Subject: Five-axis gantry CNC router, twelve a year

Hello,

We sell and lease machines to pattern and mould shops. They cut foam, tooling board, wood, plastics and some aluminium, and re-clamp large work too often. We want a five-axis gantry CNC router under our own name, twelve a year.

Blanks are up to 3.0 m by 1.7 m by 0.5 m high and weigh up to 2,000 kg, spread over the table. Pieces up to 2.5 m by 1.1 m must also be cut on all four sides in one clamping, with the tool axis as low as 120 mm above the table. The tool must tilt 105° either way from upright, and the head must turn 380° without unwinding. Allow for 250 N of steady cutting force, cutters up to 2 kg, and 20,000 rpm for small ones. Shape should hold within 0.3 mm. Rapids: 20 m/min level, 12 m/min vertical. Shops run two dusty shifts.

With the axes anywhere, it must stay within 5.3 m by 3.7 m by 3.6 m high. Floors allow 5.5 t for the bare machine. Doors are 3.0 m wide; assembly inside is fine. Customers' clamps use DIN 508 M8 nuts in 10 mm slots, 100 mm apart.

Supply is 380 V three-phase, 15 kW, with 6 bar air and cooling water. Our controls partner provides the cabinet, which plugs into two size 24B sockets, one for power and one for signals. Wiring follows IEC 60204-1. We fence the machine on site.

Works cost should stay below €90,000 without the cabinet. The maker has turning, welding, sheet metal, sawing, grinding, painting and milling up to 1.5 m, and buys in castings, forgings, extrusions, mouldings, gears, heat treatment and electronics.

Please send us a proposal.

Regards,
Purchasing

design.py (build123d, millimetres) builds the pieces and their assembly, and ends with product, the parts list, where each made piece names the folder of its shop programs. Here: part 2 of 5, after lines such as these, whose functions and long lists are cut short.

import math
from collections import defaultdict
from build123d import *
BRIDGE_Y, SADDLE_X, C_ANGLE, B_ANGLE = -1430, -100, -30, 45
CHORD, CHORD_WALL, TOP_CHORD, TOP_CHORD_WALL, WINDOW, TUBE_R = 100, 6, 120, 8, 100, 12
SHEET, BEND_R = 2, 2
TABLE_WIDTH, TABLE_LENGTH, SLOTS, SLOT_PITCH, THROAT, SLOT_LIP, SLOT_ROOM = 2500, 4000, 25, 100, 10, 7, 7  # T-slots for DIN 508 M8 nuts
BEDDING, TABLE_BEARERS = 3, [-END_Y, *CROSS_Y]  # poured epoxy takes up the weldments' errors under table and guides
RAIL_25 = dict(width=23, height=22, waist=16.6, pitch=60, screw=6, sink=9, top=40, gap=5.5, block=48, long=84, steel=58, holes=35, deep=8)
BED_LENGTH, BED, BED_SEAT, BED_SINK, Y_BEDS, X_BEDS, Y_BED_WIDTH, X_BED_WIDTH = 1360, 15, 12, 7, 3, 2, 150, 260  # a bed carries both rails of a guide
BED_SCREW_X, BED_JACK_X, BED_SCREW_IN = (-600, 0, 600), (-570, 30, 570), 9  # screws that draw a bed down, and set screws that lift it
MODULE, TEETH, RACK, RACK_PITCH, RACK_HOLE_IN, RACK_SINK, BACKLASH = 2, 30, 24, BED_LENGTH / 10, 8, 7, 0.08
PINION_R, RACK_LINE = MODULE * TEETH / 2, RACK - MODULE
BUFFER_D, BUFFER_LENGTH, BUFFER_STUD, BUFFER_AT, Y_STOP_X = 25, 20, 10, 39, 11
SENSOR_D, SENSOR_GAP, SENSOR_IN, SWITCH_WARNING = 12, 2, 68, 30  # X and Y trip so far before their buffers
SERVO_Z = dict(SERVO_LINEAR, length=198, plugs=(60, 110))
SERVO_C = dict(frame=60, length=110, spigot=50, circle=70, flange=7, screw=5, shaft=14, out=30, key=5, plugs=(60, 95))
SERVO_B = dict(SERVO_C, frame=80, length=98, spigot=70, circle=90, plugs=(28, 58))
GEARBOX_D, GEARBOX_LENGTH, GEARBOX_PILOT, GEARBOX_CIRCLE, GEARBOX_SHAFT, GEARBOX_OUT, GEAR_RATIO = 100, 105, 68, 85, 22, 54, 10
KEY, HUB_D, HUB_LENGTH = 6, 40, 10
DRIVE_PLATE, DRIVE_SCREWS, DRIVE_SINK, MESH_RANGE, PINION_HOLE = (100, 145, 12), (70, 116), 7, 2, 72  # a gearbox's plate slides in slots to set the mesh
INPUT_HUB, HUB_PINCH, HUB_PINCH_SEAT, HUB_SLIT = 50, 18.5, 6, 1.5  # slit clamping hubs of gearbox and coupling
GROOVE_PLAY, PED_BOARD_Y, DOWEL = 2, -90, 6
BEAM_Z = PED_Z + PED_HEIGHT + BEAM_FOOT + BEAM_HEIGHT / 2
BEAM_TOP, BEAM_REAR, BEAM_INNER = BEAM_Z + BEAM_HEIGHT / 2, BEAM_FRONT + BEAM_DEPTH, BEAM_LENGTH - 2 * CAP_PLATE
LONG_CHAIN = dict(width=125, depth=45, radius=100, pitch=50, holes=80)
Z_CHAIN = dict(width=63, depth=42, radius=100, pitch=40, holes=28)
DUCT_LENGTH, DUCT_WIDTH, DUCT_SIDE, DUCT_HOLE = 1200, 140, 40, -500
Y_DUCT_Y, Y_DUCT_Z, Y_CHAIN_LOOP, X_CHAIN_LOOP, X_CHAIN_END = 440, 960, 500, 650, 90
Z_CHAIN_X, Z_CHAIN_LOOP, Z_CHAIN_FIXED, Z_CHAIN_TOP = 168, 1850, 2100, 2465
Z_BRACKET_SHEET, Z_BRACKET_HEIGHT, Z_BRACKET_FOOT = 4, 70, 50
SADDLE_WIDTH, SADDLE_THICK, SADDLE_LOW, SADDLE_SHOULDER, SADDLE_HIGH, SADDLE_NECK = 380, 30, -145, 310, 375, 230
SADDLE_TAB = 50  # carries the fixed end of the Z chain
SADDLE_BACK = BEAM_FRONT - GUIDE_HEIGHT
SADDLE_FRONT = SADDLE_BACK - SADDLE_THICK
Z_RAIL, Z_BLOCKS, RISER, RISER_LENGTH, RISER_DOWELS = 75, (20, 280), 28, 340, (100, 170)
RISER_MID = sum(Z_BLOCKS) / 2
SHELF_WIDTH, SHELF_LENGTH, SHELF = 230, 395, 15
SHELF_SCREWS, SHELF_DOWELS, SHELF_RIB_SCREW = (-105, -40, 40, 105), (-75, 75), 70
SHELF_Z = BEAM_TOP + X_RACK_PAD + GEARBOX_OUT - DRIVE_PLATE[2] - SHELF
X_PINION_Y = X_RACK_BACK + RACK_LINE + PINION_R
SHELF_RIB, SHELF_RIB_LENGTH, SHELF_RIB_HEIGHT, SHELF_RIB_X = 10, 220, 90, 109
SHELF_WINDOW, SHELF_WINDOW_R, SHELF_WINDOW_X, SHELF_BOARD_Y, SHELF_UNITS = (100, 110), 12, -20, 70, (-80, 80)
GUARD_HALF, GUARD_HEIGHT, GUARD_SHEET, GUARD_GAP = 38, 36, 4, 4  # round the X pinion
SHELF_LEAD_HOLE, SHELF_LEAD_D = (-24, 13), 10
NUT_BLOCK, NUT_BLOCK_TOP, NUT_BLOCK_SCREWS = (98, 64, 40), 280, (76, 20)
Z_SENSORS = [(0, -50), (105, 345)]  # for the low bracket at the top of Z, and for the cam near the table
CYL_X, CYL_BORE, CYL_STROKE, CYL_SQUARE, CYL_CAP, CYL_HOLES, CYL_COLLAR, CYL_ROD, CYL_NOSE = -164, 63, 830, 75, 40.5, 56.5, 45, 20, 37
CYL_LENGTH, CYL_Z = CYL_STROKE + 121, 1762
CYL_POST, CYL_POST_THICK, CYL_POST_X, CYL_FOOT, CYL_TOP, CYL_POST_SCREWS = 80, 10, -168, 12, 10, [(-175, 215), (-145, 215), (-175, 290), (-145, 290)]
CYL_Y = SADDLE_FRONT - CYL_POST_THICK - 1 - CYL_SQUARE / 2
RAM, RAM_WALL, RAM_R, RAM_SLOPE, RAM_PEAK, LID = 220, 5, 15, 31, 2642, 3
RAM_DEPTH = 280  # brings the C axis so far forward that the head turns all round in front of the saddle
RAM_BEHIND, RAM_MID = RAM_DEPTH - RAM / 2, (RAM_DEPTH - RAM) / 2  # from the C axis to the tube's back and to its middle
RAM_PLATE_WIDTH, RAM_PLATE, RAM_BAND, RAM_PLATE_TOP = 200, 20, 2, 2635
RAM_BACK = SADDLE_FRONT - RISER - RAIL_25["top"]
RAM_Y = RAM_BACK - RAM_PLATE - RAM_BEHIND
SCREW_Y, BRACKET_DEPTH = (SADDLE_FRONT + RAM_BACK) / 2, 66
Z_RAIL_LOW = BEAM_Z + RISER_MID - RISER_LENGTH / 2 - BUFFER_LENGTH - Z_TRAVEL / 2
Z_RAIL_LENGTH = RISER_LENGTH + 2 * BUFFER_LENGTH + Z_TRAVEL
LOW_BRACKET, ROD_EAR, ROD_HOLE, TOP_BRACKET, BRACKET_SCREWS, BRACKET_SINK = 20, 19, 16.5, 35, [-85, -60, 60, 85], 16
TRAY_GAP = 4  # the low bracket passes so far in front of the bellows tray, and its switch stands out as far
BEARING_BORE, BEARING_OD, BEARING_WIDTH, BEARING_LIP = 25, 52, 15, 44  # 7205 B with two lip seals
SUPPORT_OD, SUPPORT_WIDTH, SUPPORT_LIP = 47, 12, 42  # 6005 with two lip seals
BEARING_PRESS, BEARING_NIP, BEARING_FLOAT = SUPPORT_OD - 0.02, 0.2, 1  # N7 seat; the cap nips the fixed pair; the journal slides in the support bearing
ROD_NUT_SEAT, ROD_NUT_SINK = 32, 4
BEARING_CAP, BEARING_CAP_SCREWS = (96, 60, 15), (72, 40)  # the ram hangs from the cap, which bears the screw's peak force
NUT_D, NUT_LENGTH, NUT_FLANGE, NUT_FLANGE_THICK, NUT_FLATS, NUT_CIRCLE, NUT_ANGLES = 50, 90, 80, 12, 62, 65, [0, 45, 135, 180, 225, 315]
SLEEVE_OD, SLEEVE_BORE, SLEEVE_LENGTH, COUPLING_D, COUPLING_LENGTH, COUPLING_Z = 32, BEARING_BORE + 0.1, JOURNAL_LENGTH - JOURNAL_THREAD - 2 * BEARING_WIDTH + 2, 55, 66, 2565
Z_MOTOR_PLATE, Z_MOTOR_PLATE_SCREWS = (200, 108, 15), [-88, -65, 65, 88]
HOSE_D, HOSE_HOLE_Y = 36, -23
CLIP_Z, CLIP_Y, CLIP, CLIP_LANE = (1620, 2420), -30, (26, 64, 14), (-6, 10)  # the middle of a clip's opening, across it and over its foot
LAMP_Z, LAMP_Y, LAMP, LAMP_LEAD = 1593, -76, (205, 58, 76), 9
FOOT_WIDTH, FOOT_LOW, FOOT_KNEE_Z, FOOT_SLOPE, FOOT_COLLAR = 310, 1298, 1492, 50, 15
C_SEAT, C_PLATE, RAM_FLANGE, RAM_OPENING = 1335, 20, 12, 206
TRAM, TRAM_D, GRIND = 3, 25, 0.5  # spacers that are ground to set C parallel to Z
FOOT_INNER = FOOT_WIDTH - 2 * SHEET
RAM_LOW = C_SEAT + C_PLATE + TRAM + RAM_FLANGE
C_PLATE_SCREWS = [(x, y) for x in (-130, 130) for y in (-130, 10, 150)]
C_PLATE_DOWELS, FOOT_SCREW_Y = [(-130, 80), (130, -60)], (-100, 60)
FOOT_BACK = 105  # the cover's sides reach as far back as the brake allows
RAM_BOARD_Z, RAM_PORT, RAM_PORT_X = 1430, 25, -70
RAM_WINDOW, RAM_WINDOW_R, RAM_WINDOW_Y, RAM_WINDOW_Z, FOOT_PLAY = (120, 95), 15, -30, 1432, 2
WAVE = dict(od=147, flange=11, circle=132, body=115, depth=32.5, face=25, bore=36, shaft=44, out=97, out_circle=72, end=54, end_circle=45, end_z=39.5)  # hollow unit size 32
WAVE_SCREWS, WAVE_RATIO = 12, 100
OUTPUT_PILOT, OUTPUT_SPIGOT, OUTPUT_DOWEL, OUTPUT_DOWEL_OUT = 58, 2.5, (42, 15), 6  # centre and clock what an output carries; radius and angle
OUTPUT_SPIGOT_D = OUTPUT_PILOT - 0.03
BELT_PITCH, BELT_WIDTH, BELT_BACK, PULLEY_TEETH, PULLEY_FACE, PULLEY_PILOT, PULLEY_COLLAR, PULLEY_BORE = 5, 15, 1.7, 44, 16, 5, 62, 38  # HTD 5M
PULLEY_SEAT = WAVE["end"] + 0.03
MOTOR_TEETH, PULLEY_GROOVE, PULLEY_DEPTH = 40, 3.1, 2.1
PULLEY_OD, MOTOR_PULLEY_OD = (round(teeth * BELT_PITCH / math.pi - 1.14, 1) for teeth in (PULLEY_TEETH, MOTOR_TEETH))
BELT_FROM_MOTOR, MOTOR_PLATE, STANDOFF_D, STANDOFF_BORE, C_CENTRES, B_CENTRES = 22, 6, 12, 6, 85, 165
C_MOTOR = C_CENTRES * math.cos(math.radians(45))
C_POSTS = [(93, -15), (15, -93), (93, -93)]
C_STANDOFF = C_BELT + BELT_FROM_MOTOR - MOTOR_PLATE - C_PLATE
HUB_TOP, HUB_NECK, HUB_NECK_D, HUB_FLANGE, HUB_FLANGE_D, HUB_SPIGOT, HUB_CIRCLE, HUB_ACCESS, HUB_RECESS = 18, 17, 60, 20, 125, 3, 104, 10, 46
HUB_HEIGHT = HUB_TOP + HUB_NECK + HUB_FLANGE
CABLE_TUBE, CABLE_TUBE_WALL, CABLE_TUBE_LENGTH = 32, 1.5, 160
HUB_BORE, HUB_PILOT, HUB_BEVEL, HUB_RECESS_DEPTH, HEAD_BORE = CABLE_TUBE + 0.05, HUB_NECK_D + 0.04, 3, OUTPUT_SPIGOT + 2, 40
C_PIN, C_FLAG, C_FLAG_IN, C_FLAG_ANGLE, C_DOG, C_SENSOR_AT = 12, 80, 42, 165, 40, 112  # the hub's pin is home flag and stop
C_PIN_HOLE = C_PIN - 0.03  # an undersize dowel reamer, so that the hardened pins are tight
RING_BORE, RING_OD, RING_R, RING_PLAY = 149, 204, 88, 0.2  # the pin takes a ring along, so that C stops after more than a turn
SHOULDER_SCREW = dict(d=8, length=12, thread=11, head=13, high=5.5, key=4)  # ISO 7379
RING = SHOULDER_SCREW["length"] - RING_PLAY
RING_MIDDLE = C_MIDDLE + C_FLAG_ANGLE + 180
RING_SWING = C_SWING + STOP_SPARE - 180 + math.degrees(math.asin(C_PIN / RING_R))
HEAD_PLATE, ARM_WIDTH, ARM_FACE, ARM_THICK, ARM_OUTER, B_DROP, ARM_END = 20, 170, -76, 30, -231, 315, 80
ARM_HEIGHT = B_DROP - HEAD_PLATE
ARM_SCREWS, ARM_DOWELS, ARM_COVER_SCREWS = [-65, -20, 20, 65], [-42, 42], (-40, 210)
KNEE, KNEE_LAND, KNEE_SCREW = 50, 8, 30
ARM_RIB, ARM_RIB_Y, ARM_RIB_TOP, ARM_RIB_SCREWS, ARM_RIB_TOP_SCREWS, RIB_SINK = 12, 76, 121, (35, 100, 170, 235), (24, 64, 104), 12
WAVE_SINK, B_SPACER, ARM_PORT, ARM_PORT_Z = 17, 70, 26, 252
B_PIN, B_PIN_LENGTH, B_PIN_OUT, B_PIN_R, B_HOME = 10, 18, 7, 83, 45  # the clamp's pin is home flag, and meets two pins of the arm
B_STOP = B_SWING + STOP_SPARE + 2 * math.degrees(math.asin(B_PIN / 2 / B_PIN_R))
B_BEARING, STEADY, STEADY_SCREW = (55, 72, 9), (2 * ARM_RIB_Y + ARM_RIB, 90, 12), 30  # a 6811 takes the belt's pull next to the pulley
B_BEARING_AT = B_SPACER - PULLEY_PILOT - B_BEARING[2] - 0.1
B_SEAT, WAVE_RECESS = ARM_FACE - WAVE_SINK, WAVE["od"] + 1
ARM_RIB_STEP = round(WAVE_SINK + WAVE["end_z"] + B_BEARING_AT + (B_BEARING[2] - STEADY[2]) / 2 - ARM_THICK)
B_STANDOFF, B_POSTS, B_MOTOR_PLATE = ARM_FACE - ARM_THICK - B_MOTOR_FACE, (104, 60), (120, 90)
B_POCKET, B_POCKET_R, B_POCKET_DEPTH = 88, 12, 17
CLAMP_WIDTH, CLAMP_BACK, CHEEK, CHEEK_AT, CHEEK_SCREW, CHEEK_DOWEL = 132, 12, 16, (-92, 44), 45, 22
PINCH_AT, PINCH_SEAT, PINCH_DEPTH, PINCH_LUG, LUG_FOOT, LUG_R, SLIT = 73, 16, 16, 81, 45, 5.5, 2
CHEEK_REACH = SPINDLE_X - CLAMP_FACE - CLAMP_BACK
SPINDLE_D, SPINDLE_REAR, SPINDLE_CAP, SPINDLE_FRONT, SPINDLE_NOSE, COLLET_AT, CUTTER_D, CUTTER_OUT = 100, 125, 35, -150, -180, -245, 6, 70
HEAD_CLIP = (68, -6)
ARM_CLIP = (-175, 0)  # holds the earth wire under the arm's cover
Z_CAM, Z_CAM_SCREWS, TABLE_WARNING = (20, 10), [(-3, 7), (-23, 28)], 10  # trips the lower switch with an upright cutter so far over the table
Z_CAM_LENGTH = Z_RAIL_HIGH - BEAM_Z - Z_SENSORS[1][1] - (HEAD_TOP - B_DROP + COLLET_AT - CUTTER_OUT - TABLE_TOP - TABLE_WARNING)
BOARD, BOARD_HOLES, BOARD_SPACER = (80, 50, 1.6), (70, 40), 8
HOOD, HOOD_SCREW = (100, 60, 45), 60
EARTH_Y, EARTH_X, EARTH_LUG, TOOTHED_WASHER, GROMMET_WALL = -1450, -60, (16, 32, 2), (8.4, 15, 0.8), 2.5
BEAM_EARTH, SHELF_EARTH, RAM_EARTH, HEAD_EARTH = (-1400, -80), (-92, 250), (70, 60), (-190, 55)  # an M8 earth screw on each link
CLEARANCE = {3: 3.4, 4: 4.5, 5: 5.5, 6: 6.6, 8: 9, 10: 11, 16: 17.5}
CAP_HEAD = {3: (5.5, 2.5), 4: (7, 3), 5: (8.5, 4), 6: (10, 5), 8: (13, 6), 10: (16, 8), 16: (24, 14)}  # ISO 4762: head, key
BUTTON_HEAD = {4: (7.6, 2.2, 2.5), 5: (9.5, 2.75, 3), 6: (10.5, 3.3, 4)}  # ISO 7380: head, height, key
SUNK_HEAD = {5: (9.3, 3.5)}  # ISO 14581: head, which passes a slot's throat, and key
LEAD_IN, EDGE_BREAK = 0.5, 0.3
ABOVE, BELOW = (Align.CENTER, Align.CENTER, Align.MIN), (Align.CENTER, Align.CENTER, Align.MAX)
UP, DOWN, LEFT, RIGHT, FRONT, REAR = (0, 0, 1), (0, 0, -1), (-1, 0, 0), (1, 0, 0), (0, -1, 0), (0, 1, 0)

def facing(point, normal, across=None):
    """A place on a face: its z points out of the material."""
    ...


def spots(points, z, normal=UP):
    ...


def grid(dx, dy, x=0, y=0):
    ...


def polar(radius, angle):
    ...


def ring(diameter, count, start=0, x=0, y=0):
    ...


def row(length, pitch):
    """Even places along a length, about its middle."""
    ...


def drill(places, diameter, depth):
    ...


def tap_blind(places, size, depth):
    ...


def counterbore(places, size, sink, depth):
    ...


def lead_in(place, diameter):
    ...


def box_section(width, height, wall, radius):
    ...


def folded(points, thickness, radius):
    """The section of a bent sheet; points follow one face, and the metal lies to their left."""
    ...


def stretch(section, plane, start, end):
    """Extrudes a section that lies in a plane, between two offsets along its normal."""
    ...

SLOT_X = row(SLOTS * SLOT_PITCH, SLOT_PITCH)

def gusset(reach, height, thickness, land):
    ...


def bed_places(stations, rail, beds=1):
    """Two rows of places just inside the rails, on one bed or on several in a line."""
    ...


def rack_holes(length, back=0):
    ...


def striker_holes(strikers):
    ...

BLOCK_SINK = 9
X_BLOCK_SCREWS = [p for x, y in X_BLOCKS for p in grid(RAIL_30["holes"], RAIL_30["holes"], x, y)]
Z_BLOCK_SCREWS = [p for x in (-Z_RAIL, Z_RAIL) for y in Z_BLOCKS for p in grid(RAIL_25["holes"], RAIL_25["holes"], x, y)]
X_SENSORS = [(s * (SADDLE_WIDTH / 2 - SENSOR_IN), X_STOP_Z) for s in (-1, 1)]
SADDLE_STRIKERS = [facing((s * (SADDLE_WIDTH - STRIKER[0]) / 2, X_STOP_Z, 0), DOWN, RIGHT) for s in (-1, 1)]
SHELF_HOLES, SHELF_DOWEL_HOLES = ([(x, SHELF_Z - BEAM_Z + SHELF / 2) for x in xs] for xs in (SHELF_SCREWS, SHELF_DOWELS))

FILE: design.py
SHELF_RIB_HOLES = [(s * SHELF_RIB_X, SHELF_Z - BEAM_Z + SHELF + SHELF_RIB_SCREW) for s in (-1, 1)]
NUT_BLOCK_HOLES = grid(*NUT_BLOCK_SCREWS, 0, NUT_BLOCK_TOP - NUT_BLOCK[2] / 2)
Z_CHAIN_HOLES = [(Z_CHAIN_X + s * Z_CHAIN["holes"] / 2, Z_CHAIN_FIXED - BEAM_Z) for s in (-1, 1)]
X_CHAIN_Y = BEAM_REAR + DUCT_WIDTH / 2
SHELF_PINION, SHELF_CHAIN_Y = (0, X_PINION_Y - SADDLE_BACK), X_CHAIN_Y - SADDLE_BACK
SHELF_WINDOW_AT = (SHELF_WINDOW_X, SHELF_CHAIN_Y - 8)
SHELF_UNIT_SCREWS = [(x, SHELF_PINION[1] + s * 35) for x in SHELF_UNITS for s in (-1, 1)]


def make_saddle():
    with BuildPart() as saddle:
        with BuildSketch() as outline:
            with Locations((0, SADDLE_LOW)):
                Rectangle(SADDLE_WIDTH, SADDLE_SHOULDER - SADDLE_LOW, align=(Align.CENTER, Align.MIN))
                Rectangle(SADDLE_NECK, SADDLE_HIGH - SADDLE_LOW, align=(Align.CENTER, Align.MIN))
            with Locations((SADDLE_WIDTH / 2, SADDLE_LOW)):
                Rectangle(SADDLE_TAB, SADDLE_HIGH - SADDLE_LOW, align=(Align.MAX, Align.MIN))
            fillet([v for v in outline.vertices() if v.Y == SADDLE_SHOULDER and abs(v.X) < SADDLE_WIDTH / 2], 12)
        extrude(amount=SADDLE_THICK)
        counterbore(spots(X_BLOCK_SCREWS + SHELF_HOLES, SADDLE_THICK), 8, BLOCK_SINK, SADDLE_THICK)
        counterbore(spots(SHELF_RIB_HOLES, SADDLE_THICK), 6, BLOCK_SINK, SADDLE_THICK)
        tap_blind(striker_holes(SADDLE_STRIKERS), 6, 13)
        drill(spots(Z_BLOCK_SCREWS, SADDLE_THICK), CLEARANCE[6], SADDLE_THICK)
        drill(spots([(x, y) for x in (-Z_RAIL, Z_RAIL) for y in RISER_DOWELS] + SHELF_DOWEL_HOLES, SADDLE_THICK), DOWEL, SADDLE_THICK)
        drill(spots(NUT_BLOCK_HOLES + CYL_POST_SCREWS, SADDLE_THICK), CLEARANCE[8], SADDLE_THICK)
        drill(spots(X_SENSORS + Z_SENSORS, SADDLE_THICK), SENSOR_D, SADDLE_THICK)
        drill(spots(Z_CHAIN_HOLES, SADDLE_THICK), CLEARANCE[5], SADDLE_THICK)
    return saddle.part


def make_motor_shelf():
    with BuildPart() as shelf:
        with BuildSketch() as outline:
            Rectangle(SHELF_WIDTH, SHELF_LENGTH, align=(Align.CENTER, Align.MIN))
            fillet(outline.vertices().group_by(Axis.Y)[-1], 12)
            with Locations(SHELF_WINDOW_AT):
                RectangleRounded(*SHELF_WINDOW, SHELF_WINDOW_R, mode=Mode.SUBTRACT)
        extrude(amount=SHELF)
        drill(spots([SHELF_PINION], SHELF), PINION_HOLE, SHELF)
        tap_blind([facing((x, 0, SHELF / 2), FRONT) for x in SHELF_SCREWS], 8, 21)
        drill([facing((x, 0, SHELF / 2), FRONT) for x in SHELF_DOWELS], DOWEL, 11)
        drill(spots([(X_CHAIN_END, SHELF_CHAIN_Y + s * LONG_CHAIN["holes"] / 2) for s in (-1, 1)], SHELF), CLEARANCE[5], SHELF)
        drill(spots([SHELF_LEAD_HOLE], SHELF), SHELF_LEAD_D, SHELF)
        drill(spots([SHELF_EARTH, *grid(*DRIVE_SCREWS, *SHELF_PINION)], SHELF), 8, SHELF)
        tap_blind(spots(grid(*BOARD_HOLES, 0, SHELF_BOARD_Y), SHELF), 3, 7)
        drill(spots([(s * HOOD_SCREW, SHELF_BOARD_Y) for s in (-1, 1)] + SHELF_UNIT_SCREWS, SHELF), 5, SHELF)
    return shelf.part


def make_shelf_rib():
    with BuildPart() as rib:
        add(gusset(SHELF_RIB_LENGTH, SHELF_RIB_HEIGHT, SHELF_RIB, 15))
        tap_blind([facing((0, SHELF_RIB_SCREW, 0), LEFT)], 6, 11)
    return rib.part


def make_pinion_guard():  # hangs under the shelf about the pinion's axis
    front = MODULE + GUARD_GAP - PINION_R
    with BuildPart() as guard:
        stretch(folded([(-GUARD_HALF, front), (-GUARD_HALF, GUARD_HALF), (GUARD_HALF, GUARD_HALF), (GUARD_HALF, front)], GUARD_SHEET, GUARD_SHEET), Plane.XY, -GUARD_HEIGHT, 0)
    return guard.part


def make_board_hood():
    width, length, height = HOOD
    ear = HOOD_SCREW + 8
    with BuildPart() as hood:
        stretch(folded([(-ear, 0), (-width / 2 + SHEET, 0), (-width / 2 + SHEET, height), (width / 2 - SHEET, height), (width / 2 - SHEET, 0), (ear, 0)], SHEET, BEND_R), Plane.XZ, -length / 2, length / 2)
        drill(spots([(-HOOD_SCREW, 0), (HOOD_SCREW, 0)], SHEET), CLEARANCE[5], SHEET)
    return hood.part


def make_riser():
    with BuildPart() as riser:
        Box(RAIL_25["block"], RISER_LENGTH, RISER, align=ABOVE)
        drill(spots([p for y in Z_BLOCKS for p in grid(RAIL_25["holes"], RAIL_25["holes"], 0, y - RISER_MID)], RISER), CLEARANCE[6], RISER)
        drill(spots([(0, y - RISER_MID) for y in RISER_DOWELS], 0, DOWN), DOWEL, 11)
        tap_blind([facing((0, s * RISER_LENGTH / 2, RISER / 2), (0, s, 0)) for s in (-1, 1)], 6, BUFFER_STUD + 2)
    return riser.part


NUT_HOLES = [polar(NUT_CIRCLE / 2, a) for a in NUT_ANGLES]


def make_nut_block():
    width, depth, height = NUT_BLOCK
    back = SADDLE_FRONT - SCREW_Y
    with BuildPart() as block:
        with Locations((0, back - depth / 2)):
            Box(width, depth, height, align=BELOW)
        drill([Pos()], NUT_D, height)
        lead_in(Pos(), NUT_D)
        tap_blind(spots(NUT_HOLES, 0), 8, 15)
        tap_blind([facing((x, back, y - NUT_BLOCK_TOP), REAR) for x, y in NUT_BLOCK_HOLES], 8, 12)
    return block.part


CYL_POST_LENGTH = CYL_FOOT + CYL_LENGTH
CYL_TO_POST = SADDLE_FRONT - CYL_POST_THICK - CYL_Y
CYL_TOP_SCREWS = [(CYL_POST_X - CYL_X + s * 15, CYL_TO_POST + CYL_POST_THICK / 2) for s in (-1, 1)]


def make_cylinder_post():
    low = CYL_Z - CYL_FOOT - BEAM_Z
    with BuildPart() as post:
        Box(CYL_POST, CYL_POST_LENGTH, CYL_POST_THICK, align=(Align.CENTER, Align.MIN, Align.MIN))
        drill(spots([(x - CYL_POST_X, y - low) for x, y in CYL_POST_SCREWS], CYL_POST_THICK), 8, CYL_POST_THICK)
        tap_blind([facing((x + CYL_X - CYL_POST_X, CYL_POST_LENGTH, CYL_POST_THICK / 2), REAR) for x, y in CYL_TOP_SCREWS], 5, 12)
    return post.part


def cylinder_plate(thickness, back, holes):
    with BuildPart() as plate:
        with BuildSketch() as outline:
            with Locations((-1, back)):
                Rectangle(CYL_POST, back + CYL_SQUARE / 2, align=(Align.CENTER, Align.MAX))
            fillet(outline.vertices().group_by(Axis.Y)[0], 6)
            Circle(CYL_COLLAR / 2 + 0.5, mode=Mode.SUBTRACT)
        extrude(amount=thickness)
        drill(spots(grid(CYL_HOLES, CYL_HOLES), thickness), CLEARANCE[8], thickness)
        if holes:
            drill(spots(holes, thickness), CLEARANCE[5], thickness)
    return plate.part


def make_cylinder_foot():
    return cylinder_plate(CYL_FOOT, CYL_TO_POST, [])


def make_cylinder_top():
    return cylinder_plate(CYL_TOP, CYL_TO_POST + CYL_POST_THICK, CYL_TOP_SCREWS)


# ======== Ram

RAM_PLATE_LOW = Z_RAIL_LOW - LOW_BRACKET
RAM_MID_TOP = RAM_PEAK - RAM_DEPTH / 2 * math.tan(math.radians(RAM_SLOPE))
Z_CHAIN_REAR = SADDLE_FRONT - Z_CHAIN["depth"] / 2
Z_BRACKET_Y = Z_CHAIN_REAR - 2 * Z_CHAIN["radius"] + Z_CHAIN["depth"] / 2 - RAM_Y
Z_BRACKET_Z = Z_CHAIN_TOP - Z_BRACKET_HEIGHT / 2 + 15
CLIP_SCREW = CLIP[1] / 2 - 7
LAMP_SCREWS = (-25, 25)


def make_ram_tube():  # the origin lies on the C axis
    half = RAM / 2
    with BuildPart() as tube:
        extrude(Pos(0, RAM_MID) * box_section(RAM, RAM_DEPTH, RAM_WALL, RAM_R), amount=RAM_PEAK - RAM_LOW + 1)
        split(bisect_by=Plane(Pos(0, RAM_MID, RAM_MID_TOP - RAM_LOW) * Rot(RAM_SLOPE, 0, 0)), keep=Keep.BOTTOM)
        drill([facing((-half, CLIP_Y + CLIP_SCREW, z - RAM_LOW), LEFT) for z in CLIP_Z], 5, RAM_WALL)
        drill([facing((half, LAMP_Y, LAMP_Z + z - RAM_LOW), RIGHT) for z in LAMP_SCREWS], 5, RAM_WALL)
        drill([facing((half, LAMP_Y, LAMP_Z - RAM_LOW), RIGHT)], LAMP_LEAD, RAM_WALL)  # the lamp's lead
        drill([facing((x, -half, z - RAM_LOW), FRONT) for x, z in grid(*BOARD_HOLES, 0, RAM_BOARD_Z)], 3, RAM_WALL)
        drill([facing((RAM_PORT_X, -half, RAM_BOARD_Z - RAM_LOW), FRONT)], RAM_PORT, RAM_WALL)
        with BuildSketch(Plane.YZ.offset(half)):  # reaches the C belt, its motor and the leads' couplers once the foot cover is off
            with Locations((RAM_WINDOW_Y, RAM_WINDOW_Z - RAM_LOW)):
                RectangleRounded(*RAM_WINDOW, RAM_WINDOW_R)
        extrude(amount=-RAM_WALL, mode=Mode.SUBTRACT)
    return tube.part


def make_ram_lid():
    with BuildPart() as lid:
        with BuildSketch():
            RectangleRounded(RAM, int(RAM_DEPTH / math.cos(math.radians(RAM_SLOPE))), RAM_R)
            with Locations((0, HOSE_HOLE_Y)):
                SlotOverall(HOSE_D * 1.4, HOSE_D + 2, rotation=90, mode=Mode.SUBTRACT)
        extrude(amount=LID)
    return lid.part


def make_ram_plate():  # z = 0 is the rails' seat and y = 0 their middle
    half = Z_RAIL_LENGTH / 2
    with BuildPart() as plate:
        with Locations((0, -half - LOW_BRACKET)):
            Box(RAM_PLATE_WIDTH, RAM_PLATE_TOP - RAM_PLATE_LOW, RAM_PLATE, align=(Align.CENTER, Align.MIN, Align.MIN))
        Box(2 * Z_RAIL - RAIL_25["width"], Z_RAIL_LENGTH, RAM_BAND, align=BELOW)  # shoulder for rails and brackets
        tap_blind(spots([(x, y) for x in (-Z_RAIL, Z_RAIL) for y in row(Z_RAIL_LENGTH, RAIL_25["pitch"])], 0, DOWN), 6, 14)
        tap_blind(spots([(x, y) for x in BRACKET_SCREWS for y in (-half - LOW_BRACKET / 2, half + TOP_BRACKET / 2)], 0, DOWN), 8, 12)
        tap_blind([facing((x, RAM_PLATE_TOP - Z_RAIL_LOW - half, RAM_PLATE / 2), REAR) for x in Z_MOTOR_PLATE_SCREWS], 8, 17)
    return plate.part


def foot_outline(width):
    with BuildSketch() as outline:
        with Locations((0, RAM_BEHIND - FOOT_PLAY)):
            Rectangle(width, RAM_BEHIND + FOOT_INNER / 2 - 2 * FOOT_PLAY, align=(Align.CENTER, Align.MAX))
        fillet(outline.vertices(), 8)
    return outline.sketch


def make_ram_flange():  # open toward the back plate
    with BuildPart() as flange:
        with BuildSketch():
            add(foot_outline(FOOT_INNER - 2 * FOOT_PLAY))
            with Locations((0, RAM_BEHIND / 2)):
                RectangleRounded(RAM_OPENING, RAM_OPENING + RAM_BEHIND, 8, mode=Mode.SUBTRACT)
        extrude(amount=RAM_FLANGE)
        drill(spots(C_PLATE_SCREWS, RAM_FLANGE), 10, RAM_FLANGE)
        drill(spots(C_PLATE_DOWELS, RAM_FLANGE), DOWEL, RAM_FLANGE)
    return flange.part


def make_tram_spacer():
    return washer(CLEARANCE[10], TRAM_D, TRAM)


BRACKET_FACE = RAM_BACK - SCREW_Y


def bracket_screws(thickness, proud=0):
    return [facing((x, BRACKET_FACE + BRACKET_DEPTH + proud, thickness / 2), REAR) for x in BRACKET_SCREWS]


def make_low_bracket():  # support bearing of the screw, and the ear for the cylinder's rod
    rod = (CYL_X, CYL_Y - SCREW_Y)
    with BuildPart() as bracket:
        with BuildSketch() as outline:
            with Locations((0, BRACKET_FACE)):
                Rectangle(RAM_PLATE_WIDTH, BRACKET_DEPTH - TRAY_GAP, align=(Align.CENTER, Align.MIN))
                Rectangle(ROD_EAR - CYL_X, 2 * (rod[1] - BRACKET_FACE), align=(Align.MAX, Align.MIN))
            fillet(outline.vertices().group_by(Axis.X)[0] + outline.vertices().group_by(Axis.X)[1].sort_by(Axis.Y)[:1], 10)
        extrude(amount=LOW_BRACKET)
        drill([Pos(0, 0, LOW_BRACKET)], BEARING_PRESS, SUPPORT_WIDTH)
        drill([Pos(0, 0, LOW_BRACKET)], SUPPORT_LIP, LOW_BRACKET)
        lead_in(Pos(0, 0, LOW_BRACKET), BEARING_PRESS)
        drill(spots([rod], LOW_BRACKET), ROD_HOLE, LOW_BRACKET)
        drill(spots([rod], 0, DOWN), ROD_NUT_SEAT, ROD_NUT_SINK)
        counterbore(bracket_screws(LOW_BRACKET), 8, BRACKET_SINK, BRACKET_DEPTH)
    return bracket.part


def make_top_bracket():  # fixed bearings of the screw
    with BuildPart() as bracket:
        with Locations((0, BRACKET_FACE)):
            Box(RAM_PLATE_WIDTH, BRACKET_DEPTH, TOP_BRACKET, align=(Align.CENTER, Align.MIN, Align.MIN))
        drill([Pos(0, 0, TOP_BRACKET)], BEARING_OD, 2 * BEARING_WIDTH - BEARING_NIP)
        drill([Pos(0, 0, TOP_BRACKET)], BEARING_LIP, TOP_BRACKET)
        lead_in(Pos(0, 0, TOP_BRACKET), BEARING_OD)
        tap_blind(spots(grid(*BEARING_CAP_SCREWS), TOP_BRACKET), 6, 12)
        counterbore(bracket_screws(TOP_BRACKET), 8, BRACKET_SINK, BRACKET_DEPTH)
        tap_blind([facing((RAM_PLATE_WIDTH / 2, y, z), RIGHT) for y, z in Z_CAM_SCREWS], 5, 12)
    return bracket.part


def make_z_cam():  # hangs from the top bracket's end, and keeps the lower switch tripped down to the buffers
    (width, thickness), rear = Z_CAM, BRACKET_FACE + BRACKET_DEPTH
    with BuildPart() as cam:
        with BuildSketch():
            with Locations((rear, TOP_BRACKET)):
                Rectangle(BRACKET_DEPTH - 2, TOP_BRACKET, align=Align.MAX)
                Rectangle(width, TOP_BRACKET + Z_CAM_LENGTH, align=Align.MAX)
        extrude(amount=thickness)
        drill(spots(Z_CAM_SCREWS, thickness), CLEARANCE[5], thickness)
    return cam.part


def make_bearing_cap():
    width, depth, thickness = BEARING_CAP
    with BuildPart() as cap:
        with BuildSketch():
            RectangleRounded(width, depth, 8)
            Circle(BEARING_LIP / 2, mode=Mode.SUBTRACT)
        extrude(amount=thickness)
        drill(spots(grid(*BEARING_CAP_SCREWS), thickness), CLEARANCE[6], thickness)
    return cap.part


def sleeve(outside, inside, length):
    with BuildPart() as ring_:
        Cylinder(outside / 2, length, align=ABOVE)
        chamfer(ring_.edges().filter_by(GeomType.CIRCLE), EDGE_BREAK)
        drill([Pos(0, 0, length)], inside, length)
    return ring_.part


def make_bearing_sleeve():
    return sleeve(SLEEVE_OD, SLEEVE_BORE, SLEEVE_LENGTH)


def make_z_motor_plate():
    width, depth, thickness = Z_MOTOR_PLATE
    with BuildPart() as plate:
        with BuildSketch() as outline:
            with Locations((0, BRACKET_FACE - RAM_PLATE)):
                Rectangle(width, depth, align=(Align.CENTER, Align.MIN))
            chamfer(outline.vertices().group_by(Axis.Y)[-1], 40)
        extrude(amount=thickness)
        drill([Pos(0, 0, thickness)], SERVO_Z["spigot"], thickness)
        lead_in(Pos(0, 0, thickness), SERVO_Z["spigot"])
        drill(spots(ring(SERVO_Z["circle"], 4, 45), thickness), 6, thickness)
        drill(spots([(x, BRACKET_FACE - RAM_PLATE / 2) for x in Z_MOTOR_PLATE_SCREWS], thickness), CLEARANCE[8], thickness)
    return plate.part


def make_z_chain_bracket():
    reach = Z_CHAIN_X + Z_CHAIN["width"] / 2 - RAM / 2
    with BuildPart() as bracket:
        stretch(folded([(0, Z_BRACKET_FOOT), (0, 0), (reach, 0)], Z_BRACKET_SHEET, Z_BRACKET_SHEET), Plane.XY, -Z_BRACKET_HEIGHT / 2, Z_BRACKET_HEIGHT / 2)
        drill([facing((x - RAM / 2, 0, Z_CHAIN_TOP - Z_BRACKET_Z), FRONT) for x, y in Z_CHAIN_HOLES], CLEARANCE[5], Z_BRACKET_SHEET)
    return bracket.part


FOOT_STRAIGHT = FOOT_KNEE_Z - FOOT_LOW - (BEND_R + SHEET) * math.tan(math.radians(FOOT_SLOPE / 2))


def foot_shoulder(reach):
    """The sloped flange of the cover's right side with its collar, mitred at both ends."""
    half, height, inner, slope = FOOT_WIDTH / 2, FOOT_KNEE_Z - FOOT_LOW, RAM / 2 + SHEET + 1, math.radians(FOOT_SLOPE)
    up_slope, length = Vector(-math.sin(slope), math.cos(slope)), (half - inner) / math.sin(slope)
    low, knee = Vector(half, FOOT_STRAIGHT - 10), Vector(half, height)
    top = knee + up_slope * length
    with BuildPart() as shoulder:
        stretch(folded([low, knee, top - up_slope * 5], SHEET, BEND_R), Plane.XZ, -reach, reach)
        for s in (-1, 1):
            start = knee + up_slope * 4
            with BuildSketch(Plane(origin=(start.X, s * reach, start.Y), x_dir=(up_slope.X, 0, up_slope.Y), z_dir=(math.cos(slope), 0, math.sin(slope)))):
                Polygon(*[(0, 0), (60, s * 60 * math.sin(slope)), (60, 0)][::-s], align=None)
            extrude(amount=2 * SHEET, both=True, mode=Mode.SUBTRACT)
        stretch(folded([low, knee, top, top + (0, FOOT_COLLAR)], SHEET, BEND_R), Plane.XZ, half - inner - reach, reach - half + inner)
    return shoulder.part


def make_foot_cover():
    half, back = FOOT_WIDTH / 2, FOOT_BACK
    shoulder = foot_shoulder(half - SHEET - BEND_R - 1)
    with BuildPart() as cover:
        stretch(folded([(-half, back), (-half, -half), (half, -half), (half, back)], SHEET, BEND_R), Plane.XY, 0, FOOT_STRAIGHT - 2)
        add([Rot(0, 0, turn) * shoulder for turn in (0, -90, 180)])
        split(bisect_by=Plane.XZ.offset(-back), keep=Keep.TOP)
        drill([facing((s * half, y, C_SEAT + C_PLATE / 2 - FOOT_LOW), (s, 0, 0)) for s in (-1, 1) for y in FOOT_SCREW_Y], CLEARANCE[5], SHEET)
    return cover.part


# ======== C axis and head

C_SENSOR, RING_SCREWS = polar(C_SENSOR_AT, C_ANGLE + C_FLAG_ANGLE), ring(2 * RING_R, 3, RING_MIDDLE + 60)


def make_c_plate():
    with BuildPart() as plate:
        extrude(foot_outline(FOOT_INNER), amount=C_PLATE)
        drill([Pos(0, 0, C_PLATE)], WAVE["body"], C_PLATE)
        lead_in(facing((0, 0, 0), DOWN), WAVE["body"])
        tap_blind(spots(ring(WAVE["circle"], WAVE_SCREWS), 0, DOWN), 5, 11)
        tap_blind(spots(RING_SCREWS, 0, DOWN), 6, 13)
        drill(spots(C_PLATE_SCREWS, C_PLATE), CLEARANCE[10], C_PLATE)
        drill(spots(C_PLATE_DOWELS, C_PLATE), DOWEL, C_PLATE)
        drill(spots([C_SENSOR], C_PLATE), SENSOR_D, C_PLATE)
        drill(spots([RAM_EARTH], C_PLATE), 8, C_PLATE)
        tap_blind(spots(C_POSTS, C_PLATE), 5, 12)
        tap_blind([facing((s * FOOT_INNER / 2, y, C_PLATE / 2), (s, 0, 0)) for s in (-1, 1) for y in FOOT_SCREW_Y], 5, 10)
    return plate.part


def make_stop_ring():  # its dog stands on the x axis
    slot = RING_SWING - math.degrees(RING_PLAY / RING_R)
    with BuildPart() as disc:
        with BuildSketch():
            Circle(RING_OD / 2)
            Circle(RING_BORE / 2, mode=Mode.SUBTRACT)
            with PolarLocations(0, 3, start_angle=60):
                SlotArc(Edge.make_circle(RING_R, start_angle=-slot, end_angle=slot), SHOULDER_SCREW["d"] + 2 * RING_PLAY, mode=Mode.SUBTRACT)
        extrude(amount=RING)
        drill([Pos(RING_R, 0, RING)], C_PIN_HOLE, RING)
    return disc.part


def motor_plate(outline, servo, centre, posts, way):
    with BuildPart() as plate:
        with BuildSketch():
            add(outline)
            with Locations(centre):
                Circle(servo["spigot"] / 2 + 0.2, mode=Mode.SUBTRACT)
            with Locations(*posts):  # slots to tension the belt
                SlotOverall(8, CLEARANCE[5] + 0.5, rotation=way, mode=Mode.SUBTRACT)
        extrude(amount=MOTOR_PLATE)
        drill(spots(ring(servo["circle"], 4, 45, *centre), MOTOR_PLATE), 5, MOTOR_PLATE)
    return plate.part


def make_c_motor_plate():
    with BuildSketch() as outline:
        Polygon((7, -101), (101, -101), (101, -7), (48, -7), (7, -48), align=None)
        fillet(outline.vertices(), 8)
    return motor_plate(outline.sketch, SERVO_C, (C_MOTOR, -C_MOTOR), C_POSTS, -45)


def make_b_motor_plate():
    with BuildSketch() as outline:
        RectangleRounded(*B_MOTOR_PLATE, 8)
    return motor_plate(outline.sketch, SERVO_B, (0, 0), grid(*B_POSTS), 90)


def make_c_standoff():
    return sleeve(STANDOFF_D, STANDOFF_BORE, C_STANDOFF)


def make_b_standoff():
    return sleeve(STANDOFF_D, STANDOFF_BORE, B_STANDOFF)

def make_input_pulley():  # z = 0 bears on the reducer's input end
    with BuildPart() as pulley:
        with BuildSketch():
            Circle(PULLEY_OD / 2)
            with PolarLocations(PULLEY_OD / 2, PULLEY_TEETH):
                SlotOverall(2 * PULLEY_DEPTH, PULLEY_GROOVE, mode=Mode.SUBTRACT)
        extrude(amount=PULLEY_FACE)
        Cylinder(PULLEY_COLLAR / 2, PULLEY_PILOT, align=BELOW)
        drill([Pos()], PULLEY_SEAT, PULLEY_PILOT)
        drill([Pos(0, 0, PULLEY_FACE)], PULLEY_BORE, PULLEY_FACE)
        drill(spots(ring(WAVE["end_circle"], 6), PULLEY_FACE), CLEARANCE[4], PULLEY_FACE)
    return pulley.part


B_JOURNAL = B_BEARING[0] + 0.01  # k5


def make_pulley_spacer():
    with BuildPart() as spacer:
        with Locations((0, 0, -PULLEY_PILOT)):
            Cylinder(PULLEY_COLLAR / 2, PULLEY_PILOT + B_BEARING_AT, align=ABOVE)
        Cylinder(B_JOURNAL / 2, B_SPACER - PULLEY_PILOT - LEAD_IN, align=ABOVE)
        Cylinder(WAVE["end"] / 2, B_SPACER, align=ABOVE)
        chamfer(spacer.edges().group_by(Axis.Z)[-1], LEAD_IN)
        drill([Pos()], PULLEY_SEAT, PULLEY_PILOT)
        drill([Pos(0, 0, B_SPACER)], PULLEY_BORE, B_SPACER)
        drill(spots(ring(WAVE["end_circle"], 6), B_SPACER), CLEARANCE[4], B_SPACER)
    return spacer.part


C_FLAG_WAY, HUB_DOWEL = (*polar(1, C_FLAG_ANGLE), 0), polar(HUB_CIRCLE / 2, 45)


def hub_profile():
    """Radius and height of the hub's outside, from the lower spigot to the upper one."""
    neck, flange, spigot, top = HUB_NECK_D / 2, HUB_FLANGE_D / 2, OUTPUT_SPIGOT_D / 2, HUB_HEIGHT + OUTPUT_SPIGOT
    lower = [(neck - LEAD_IN, -HUB_SPIGOT), (neck, LEAD_IN - HUB_SPIGOT), (neck, 0), (flange, 0), (flange, HUB_FLANGE - HUB_BEVEL), (flange - HUB_BEVEL, HUB_FLANGE), (neck, HUB_FLANGE)]
    return lower + [(neck, HUB_HEIGHT - HUB_TOP), (flange, HUB_HEIGHT - HUB_TOP), (flange, HUB_HEIGHT), (spigot, HUB_HEIGHT), (spigot, top - LEAD_IN), (spigot - LEAD_IN, top)]


def make_c_hub():
    top = HUB_HEIGHT + OUTPUT_SPIGOT
    with BuildPart() as hub:
        with BuildSketch(Plane.XZ):
            Polygon((0, -HUB_SPIGOT), *hub_profile(), (0, top), align=None)
        revolve(axis=Axis.Z)
        drill([Pos(0, 0, top)], HUB_BORE, top + HUB_SPIGOT)
        drill([Pos(0, 0, top)], HUB_RECESS, HUB_RECESS_DEPTH)
        drill(spots(ring(WAVE["out_circle"], WAVE_SCREWS), HUB_HEIGHT), CLEARANCE[5], HUB_TOP)
        drill(spots(ring(WAVE["out_circle"], WAVE_SCREWS), HUB_FLANGE), HUB_ACCESS, HUB_FLANGE)
        drill(spots(ring(HUB_CIRCLE, 6, 15), HUB_FLANGE), 8, HUB_FLANGE)
        drill([facing((*polar(OUTPUT_DOWEL[0], -OUTPUT_DOWEL[1]), HUB_HEIGHT), UP), facing((*HUB_DOWEL, 0), DOWN)], DOWEL, 11)
        drill([facing((*polar(HUB_FLANGE_D / 2, C_FLAG_ANGLE), HUB_HEIGHT - HUB_TOP / 2), C_FLAG_WAY)], C_PIN_HOLE, HUB_FLANGE_D / 2 - C_FLAG_IN + 1)
    return hub.part


def make_cable_tube():  # lines the reducer's spinning bore
    with BuildPart() as tube:
        Cylinder(CABLE_TUBE / 2, CABLE_TUBE_LENGTH, align=ABOVE)
        Hole(CABLE_TUBE / 2 - CABLE_TUBE_WALL)
    return tube.part


ARM_MID = ARM_FACE - ARM_THICK / 2
HEAD_SINK, ARM_SINK, CLAMP_SINK, CHEEK_SINK, RIB_TOP_SINK = 9, 11, 5.5, 6.5, 7
HEAD_RIB_SCREWS = [(x, s * ARM_RIB_Y) for s in (-1, 1) for x in (ARM_FACE + KNEE_SCREW, *[ARM_FACE - ARM_THICK - x for x in ARM_RIB_TOP_SCREWS])]
RIB_HOLES, KNEE_HOLES = ([(s * ARM_RIB_Y, y) for s in (-1, 1) for y in ys] for ys in (ARM_RIB_SCREWS, [ARM_HEIGHT - KNEE_SCREW]))
B_SENSOR, B_STOPS = polar(B_PIN_R, B_HOME - 90), [polar(B_PIN_R, s * B_STOP - 90) for s in (-1, 1)]


def make_head_plate():
    with BuildPart() as plate:
        with BuildSketch() as outline:
            Circle(ARM_WIDTH / 2)
            Rectangle(-ARM_OUTER - SHEET, ARM_WIDTH, align=(Align.MAX, Align.CENTER))
            fillet(outline.vertices().group_by(Axis.X)[0], 4)
        extrude(amount=-HEAD_PLATE)
        drill([Pos()], HUB_PILOT, HUB_SPIGOT + 1)
        lead_in(Pos(), HUB_PILOT)
        drill([Pos()], HEAD_BORE, HEAD_PLATE)
        counterbore(spots(ring(HUB_CIRCLE, 6, 15), -HEAD_PLATE, DOWN), 8, HEAD_SINK, HEAD_PLATE)
        counterbore(spots([(ARM_MID, y) for y in ARM_SCREWS], 0), 10, ARM_SINK, HEAD_PLATE)
        drill(spots([(ARM_MID, y) for y in ARM_DOWELS], 0), DOWEL, HEAD_PLATE)
        drill(spots([HUB_DOWEL], 0), DOWEL, 11)
        counterbore(spots(HEAD_RIB_SCREWS, 0), 6, RIB_TOP_SINK, HEAD_PLATE)
        tap_blind(spots([(HEAD_CLIP[0], HEAD_CLIP[1] + CLIP_SCREW)], -HEAD_PLATE, DOWN), 5, 11)
        tap_blind(spots([(ARM_CLIP[0] + CLIP_SCREW, ARM_CLIP[1])], -HEAD_PLATE, DOWN), 5, 11)
        tap_blind(spots([HEAD_EARTH], -HEAD_PLATE, DOWN), 8, 12)  # earth screw
    return plate.part


def make_arm_plate():  # z = 0 is the face toward the spindle, the origin on the B axis
    with BuildPart() as arm:
        with Locations((0, -ARM_END)):
            Box(ARM_WIDTH, ARM_END + ARM_HEIGHT, ARM_THICK, align=(Align.CENTER, Align.MIN, Align.MAX))
        drill([Pos()], WAVE_RECESS, WAVE_SINK)
        drill([Pos()], WAVE["body"], ARM_THICK)
        lead_in(Pos(0, 0, -WAVE_SINK), WAVE["body"])
        drill(spots(ring(WAVE["circle"], WAVE_SCREWS), -WAVE_SINK), 5, ARM_THICK - WAVE_SINK)
        drill([Pos(*B_SENSOR)], SENSOR_D, ARM_THICK)
        drill([Pos(0, ARM_PORT_Z)], ARM_PORT, ARM_THICK)
        drill(spots(B_STOPS, 0), B_PIN, B_PIN_LENGTH - B_PIN_OUT + 1)
        counterbore(spots(RIB_HOLES, 0) + spots(KNEE_HOLES, -ARM_THICK, DOWN), 6, RIB_SINK, ARM_THICK)
        with BuildSketch(Plane.XY.offset(-ARM_THICK)):  # room for the motor's tail
            with Locations((0, B_CENTRES)):
                RectangleRounded(B_POCKET, B_POCKET, B_POCKET_R)
        extrude(amount=B_POCKET_DEPTH, mode=Mode.SUBTRACT)
        tap_blind(spots(grid(*B_POSTS, 0, B_CENTRES), -ARM_THICK, DOWN), 5, 13)
        tap_blind([facing((x, ARM_HEIGHT, -ARM_THICK / 2), REAR) for x in ARM_SCREWS], 10, 23)
        drill([facing((x, ARM_HEIGHT, -ARM_THICK / 2), REAR) for x in ARM_DOWELS], DOWEL, 11)
        tap_blind([facing((s * ARM_WIDTH / 2, y, -ARM_THICK / 2), (s, 0, 0)) for s in (-1, 1) for y in ARM_COVER_SCREWS], 5, 10)
    return arm.part


def make_arm_knee():
    with BuildPart() as knee:
        add(gusset(KNEE, KNEE, ARM_RIB, KNEE_LAND))
        tap_blind([facing((KNEE_SCREW, 0, 0), FRONT), facing((0, KNEE_SCREW, 0), LEFT)], 6, 14)
    return knee.part


def make_arm_rib():  # makes a channel of the arm; x runs outward from the arm plate, y up from the B axis
    step = STEADY[1] / 2
    with BuildPart() as rib:
        with BuildSketch() as outline:
            Polygon((0, -step), (ARM_RIB_STEP, -step), (ARM_RIB_STEP, step + 5), (ARM_RIB_TOP, ARM_HEIGHT - 25), (ARM_RIB_TOP, ARM_HEIGHT), (0, ARM_HEIGHT), align=None)
            fillet(outline.vertices().sort_by_distance((ARM_RIB_STEP, step, 0))[0], 40)
        extrude(amount=ARM_RIB / 2, both=True)
        tap_blind([facing((0, y, 0), LEFT) for y in ARM_RIB_SCREWS], 6, 14)
        tap_blind([facing((x, ARM_HEIGHT, 0), REAR) for x in ARM_RIB_TOP_SCREWS], 6, 14)
        tap_blind([facing((ARM_RIB_STEP, s * STEADY_SCREW, 0), RIGHT) for s in (-1, 1)], 6, 15)
    return rib.part


STEADY_SCREWS, STEADY_BORE = grid(2 * ARM_RIB_Y, 2 * STEADY_SCREW), B_BEARING[1] + 0.03


def make_bearing_steady():  # bridges the ribs; the bearing centres it before it is screwed down
    width, height, thickness = STEADY
    with BuildPart() as steady:
        with BuildSketch():
            RectangleRounded(width, height, 4)
        extrude(amount=thickness)
        drill([Pos(0, 0, thickness)], STEADY_BORE, thickness)
        lead_in(facing((0, 0, 0), DOWN), STEADY_BORE)
        drill(spots(STEADY_SCREWS, thickness), CLEARANCE[6], thickness)
    return steady.part


def make_arm_cover():  # the origin lies on the B axis, in the outer face
    half, reach, low, top = ARM_WIDTH / 2 + SHEET, ARM_FACE - ARM_OUTER, -ARM_END - 2 * SHEET, B_DROP - 2
    with BuildPart() as cover:
        stretch(folded([(reach, half), (0, half), (0, -half), (reach, -half)], SHEET, BEND_R), Plane.XY, low + 5, top)
        stretch(folded([(0, low + 20), (0, low), (reach, low)], SHEET, BEND_R), Plane.XZ, 5 - half, half - 5)
        drill([facing((ARM_MID - ARM_OUTER, s * half, z), (0, s, 0)) for s in (-1, 1) for z in ARM_COVER_SCREWS], CLEARANCE[5], SHEET)
    return cover.part


CHEEK_SCREWS, CHEEK_DOWELS = ([(s * x, y + CHEEK / 2) for y in CHEEK_AT for s in (-1, 1)] for x in (CHEEK_SCREW, CHEEK_DOWEL))


def make_clamp_back():  # z = 0 bears on the reducer's output
    with BuildPart() as back:
        with Locations((0, CHEEK_AT[0])):
            Box(CLAMP_WIDTH, CHEEK_AT[1] + CHEEK - CHEEK_AT[0], CLAMP_BACK, align=(Align.CENTER, Align.MIN, Align.MIN))
        Cylinder(OUTPUT_SPIGOT_D / 2, OUTPUT_SPIGOT, align=BELOW)
        drill(spots([(0, 0)], -OUTPUT_SPIGOT, DOWN), HUB_RECESS, HUB_RECESS_DEPTH)
        counterbore(spots(ring(WAVE["out_circle"], WAVE_SCREWS), CLAMP_BACK), 5, CLAMP_SINK, CLAMP_BACK)
        counterbore(spots(CHEEK_SCREWS, 0, DOWN), 6, CHEEK_SINK, CLAMP_BACK)
        drill(spots([*CHEEK_DOWELS, polar(*OUTPUT_DOWEL)], CLAMP_BACK), DOWEL, CLAMP_BACK)
        drill([Pos(0, -B_PIN_R, CLAMP_BACK)], B_PIN, CLAMP_BACK)
    return back.part


def cheek_outline():  # about the spindle's axis, with its foot toward -x
    half = CLAMP_WIDTH / 2
    with BuildSketch() as outline:
        Circle(half)
        Rectangle(CHEEK_REACH, CLAMP_WIDTH, align=(Align.MAX, Align.CENTER))
        Polygon((-LUG_FOOT, 0), (PINCH_SEAT, 0), (PINCH_SEAT, PINCH_LUG), (-PINCH_SEAT, PINCH_LUG), (-LUG_FOOT, half), align=None)  # lug for the pinch screw
        fillet([outline.vertices().sort_by_distance((x, half, 0))[0] for x in (-LUG_FOOT, PINCH_SEAT)], LUG_R)
    return outline.sketch


def make_clamp_cheek():
    with BuildPart() as cheek:
        extrude(cheek_outline(), amount=CHEEK)
        drill([Pos(0, 0, CHEEK)], SPINDLE_D, CHEEK)  # 100 H7
        lead_in(facing((0, 0, 0), DOWN), SPINDLE_D)
        Box(SLIT, CLAMP_WIDTH, CHEEK, align=(Align.CENTER, Align.MIN, Align.MIN), mode=Mode.SUBTRACT)
        tap_blind([facing((-CHEEK_REACH, s * CHEEK_SCREW, CHEEK / 2), LEFT) for s in (-1, 1)], 6, 16)
        drill([facing((-CHEEK_REACH, s * CHEEK_DOWEL, CHEEK / 2), LEFT) for s in (-1, 1)], DOWEL, 9)
        tap_blind([facing((0, PINCH_AT, CHEEK / 2), RIGHT)], 5, PINCH_DEPTH)  # pinch screw across the slit
        drill([facing((PINCH_SEAT, PINCH_AT, CHEEK / 2), RIGHT)], CLEARANCE[5], PINCH_SEAT)
    return cheek.part


def make_sensor_board():
    width, depth, thickness = BOARD
    with BuildPart() as board:
        with BuildSketch():
            Rectangle(width, depth)
        extrude(amount=thickness)
        drill(spots(grid(*BOARD_HOLES), thickness), 3.2, thickness)
    return board.part


# ======== Bought parts

def cap_screw(size, length):
    head, key = CAP_HEAD[size]
    with BuildPart() as screw:
        Cylinder(head / 2, size, align=ABOVE)
        chamfer(screw.edges().group_by(Axis.Z)[-1], size / 10)
        Cylinder(size / 2, length, align=BELOW)
        with BuildSketch(Plane.XY.offset(size)):
            RegularPolygon(key / 2, 6, major_radius=False)
        extrude(amount=-0.55 * size, mode=Mode.SUBTRACT)
    return screw.part


def button_screw(size, length):
    head, height, key = BUTTON_HEAD[size]
    with BuildPart() as screw:
        with BuildSketch(Plane.XZ):
            Polygon((0, -length), (size / 2, -length), (size / 2, 0), (head / 2, 0), (head / 2, 0.15 * height), (0.45 * head, 0.4 * height), (0.2 * head, height), (0, height), align=None)
        revolve(axis=Axis.Z)
        with BuildSketch(Plane.XY.offset(height)):
            RegularPolygon(key / 2, 6, major_radius=False)
        extrude(amount=-0.6 * height, mode=Mode.SUBTRACT)
    return screw.part


def sunk_screw(size, length):
    head, key = SUNK_HEAD[size]
    with BuildPart() as screw:
        with BuildSketch(Plane.XZ):
            Polygon((0, -length), (size / 2, -length), (size / 2, (size - head) / 2), (head / 2, 0), (0, 0), align=None)
        revolve(axis=Axis.Z)
        with BuildSketch():
            RegularPolygon(key / 2, 6, major_radius=False)
        extrude(amount=-0.4 * size, mode=Mode.SUBTRACT)
    return screw.part


def set_screw(size, length):
    with BuildPart() as screw:
        Cylinder(size / 2, length, align=BELOW)
        chamfer(screw.edges().group_by(Axis.Z)[0], 0.6)
        with BuildSketch():
            RegularPolygon(size / 4, 6, major_radius=False)
        extrude(amount=-size / 2, mode=Mode.SUBTRACT)
    return screw.part


def dowel(length, size=DOWEL):
    with BuildPart() as pin:
        Cylinder(size / 2, length, align=ABOVE)
        chamfer(pin.edges().filter_by(GeomType.CIRCLE), size / 10)
    return pin.part


def make_shoulder_screw():  # its shoulder seats on z = 0
    size = SHOULDER_SCREW
    with BuildPart() as screw:
        Cylinder(3, size["thread"], align=BELOW)
        Cylinder(size["d"] / 2, size["length"], align=ABOVE)
        with Locations((0, 0, size["length"])):
            Cylinder(size["head"] / 2, size["high"], align=ABOVE)
        chamfer(screw.edges().group_by(Axis.Z)[-1], LEAD_IN)
        with BuildSketch(Plane.XY.offset(size["length"] + size["high"])):
            RegularPolygon(size["key"] / 2, 6, major_radius=False)
        extrude(amount=-0.6 * size["high"], mode=Mode.SUBTRACT)
    return screw.part


def bedding(length, width, screws, jacks=()):
    """A layer of poured epoxy; the screws that pass it are waxed"""
    with BuildPart() as layer:
        Box(length, width, BEDDING, align=ABOVE)
        drill(spots(screws, BEDDING), CLEARANCE[6], BEDDING)
        if jacks:
            drill(spots(jacks, BEDDING), CLEARANCE[8], BEDDING)
    return layer.part


def make_table_bedding():
    return bedding(TABLE_WIDTH, CHORD - 2 * TUBE_R, [(x, 0) for x in SLOT_X])


def guide_bedding(width, rail, beds):
    return bedding(beds * BED_LENGTH, width, bed_places(BED_SCREW_X, rail, beds), bed_places(BED_JACK_X, rail, beds))


def hex_nut(size, flats, height):
    with BuildPart() as nut:
        with BuildSketch():
            RegularPolygon(flats / 2, 6, major_radius=False)
            Circle(size / 2, mode=Mode.SUBTRACT)
        extrude(amount=height)
    return nut.part


def washer(bore, outside, thickness, teeth=0):
    with BuildPart() as disc:
        Cylinder(outside / 2, thickness, align=ABOVE)
        Hole(bore / 2)
        if teeth:
            with PolarLocations(outside / 2, teeth):
                Box(3, 1.6, thickness, align=ABOVE, mode=Mode.SUBTRACT)
    return disc.part


def grommet(hole, wall):  # z = 0 is the wall's outer face
    bore, lip = hole / 2 - GROMMET_WALL, hole / 2 + GROMMET_WALL
    return turned([(bore, -wall - 2), (hole / 2, -wall - 2), (hole / 2 + 1, -wall), (hole / 2, -wall), (hole / 2, 0), (lip, 0), (lip, 2), (bore, 2)])


def make_earth_lug():  # its barrel points along -y
    width, length, thickness = EARTH_LUG
    with BuildPart() as lug:
        with BuildSketch():
            Circle(width / 2)
            Rectangle(9, length / 2, align=(Align.CENTER, Align.MAX))
            Circle(4.2, mode=Mode.SUBTRACT)
        extrude(amount=thickness)
        with Locations(facing((0, -length, 4.5), REAR)):
            Cylinder(4, length / 2 + 2, align=ABOVE)
        drill([facing((0, -length, 4.5), FRONT)], 6, 10)
    return lug.part


def make_silencer():  # G3/8
    with BuildPart() as silencer:
        with BuildSketch():
            RegularPolygon(9.5, 6, major_radius=False)
        extrude(amount=4)
        Cylinder(16.66 / 2, 8, align=BELOW)
        drill([facing((0, 0, -8), DOWN)], 11, 10)
    return silencer.part


def make_board_spacer():
    with BuildPart() as spacer:
        with BuildSketch():
            RegularPolygon(2.75, 6, major_radius=False)
        extrude(amount=BOARD_SPACER)
        Cylinder(1.5, 5, align=BELOW)
        drill([Pos(0, 0, BOARD_SPACER)], 3, 6)
    return spacer.part


def rail_section(size, play):
    w, n, h = size["width"] / 2 + play, size["waist"] / 2 + play, size["height"]
    half = [(w, -play), (w, h * 0.45), (n, h * 0.58), (n, h * 0.68), (w, h * 0.8), (w, h * 0.95 + play), (w - h * 0.05, h + play)]
    with BuildSketch(Plane.YZ) as section:
        Polygon(*half, *[(-y, z) for y, z in half[::-1]], align=None)
    return section.sketch


def profile_rail(size, length):
    with BuildPart() as rail:
        extrude(rail_section(size, 0), amount=length / 2, both=True)
        holes = spots([(x, 0) for x in row(length, size["pitch"])], size["height"])
        drill(holes, size["screw"] + 1, size["height"])
        drill(holes, CAP_HEAD[size["screw"]][0] + 1, size["sink"])
    return rail.part


def guide_block(size):
    height = size["top"] - size["gap"]
    with BuildPart() as block:
        with Locations((0, 0, size["gap"])):
            Box(size["steel"], size["block"], height, align=ABOVE)
            Box(size["long"], size["block"] - 2, height - 2, align=ABOVE)  # end caps with wipers
        extrude(rail_section(size, 0.15), amount=size["long"], both=True, mode=Mode.SUBTRACT)
        drill(spots(grid(size["holes"], size["holes"]), size["top"]), size["screw"], size["deep"])
    return block.part


def gear_rack(length):  # its back lies on y = 0, a gap is centred on x = 0
    pitch, flank = math.pi * MODULE, math.tan(math.radians(20))
    root, half = RACK_LINE - 1.25 * MODULE, pitch / 4 + BACKLASH / 2
    gap = [(half + MODULE * flank, RACK), (half - 1.25 * MODULE * flank, root), (1.25 * MODULE * flank - half, root), (-half - MODULE * flank, RACK)]
    count = int(length / 2 / pitch - 0.5)
    with BuildPart() as rack:
        Box(length, root - 2, RACK, align=(Align.CENTER, Align.MIN, Align.MIN))
        counterbore(spots(rack_holes(length), RACK), 6, RACK_SINK, RACK)
        teeth = [(k * pitch + x, y) for k in range(count, -count - 1, -1) for x, y in gap]
        add(Solid.extrude(Face(Wire.make_polygon([(-length / 2, root - 2), (length / 2, root - 2), (length / 2, RACK), *teeth, (-length / 2, RACK)])), (0, 0, RACK)), clean=False)
    return rack.part


def make_pinion():  # a tooth points along -y
    base, tip, root = PINION_R * math.cos(math.radians(20)), PINION_R + MODULE, PINION_R - 1.25 * MODULE
    involute = lambda r: math.degrees(math.tan(math.acos(base / r)) - math.acos(base / r))
    half = lambda r: 90 / TEETH + involute(PINION_R) - involute(max(r, base))
    radii = [root, base, base + 0.7, PINION_R, PINION_R + 1, tip]
    flanks = [(r, -half(r)) for r in radii] + [(r, half(r)) for r in radii[::-1]]
    with BuildPart() as pinion:
        with BuildSketch():
            Polygon(*[polar(r, a - 90 + 360 * k / TEETH) for k in range(TEETH) for r, a in flanks], align=None)
        extrude(amount=RACK)
        Cylinder(HUB_D / 2, RACK + HUB_LENGTH, align=ABOVE)
        Hole(GEARBOX_SHAFT / 2)
        Box(KEY, GEARBOX_SHAFT / 2 + 2.8, RACK + HUB_LENGTH, align=(Align.CENTER, Align.MIN, Align.MIN), mode=Mode.SUBTRACT)  # DIN 6885 keyway
        drill([facing((HUB_D / 2, 0, RACK + HUB_LENGTH / 2), RIGHT)], 6, HUB_D / 2)
    return pinion.part


def pinch_place(z):
    return facing((HUB_PINCH_SEAT, HUB_PINCH, z), RIGHT)


def pinch_thread(z):
    return (-HUB_SLIT / 2, HUB_PINCH, z), (-HUB_PINCH_SEAT - 6, HUB_PINCH, z)


def slit_hub(z, length):
    """A slit along the bore, and the holes for an M5 screw across it."""
    with Locations((0, 0, z)):
        Box(HUB_SLIT, COUPLING_D, length, align=(Align.CENTER, Align.MIN, Align.CENTER), mode=Mode.SUBTRACT)
    drill([facing((0, HUB_PINCH, z), RIGHT)], 5, COUPLING_D)
    counterbore([pinch_place(z) * Pos(0, 0, COUPLING_D)], 5, COUPLING_D, COUPLING_D + HUB_PINCH_SEAT)


GEARBOX_PINCH, COUPLING_PINCH = GEARBOX_LENGTH - 20, (12, COUPLING_LENGTH - 12)
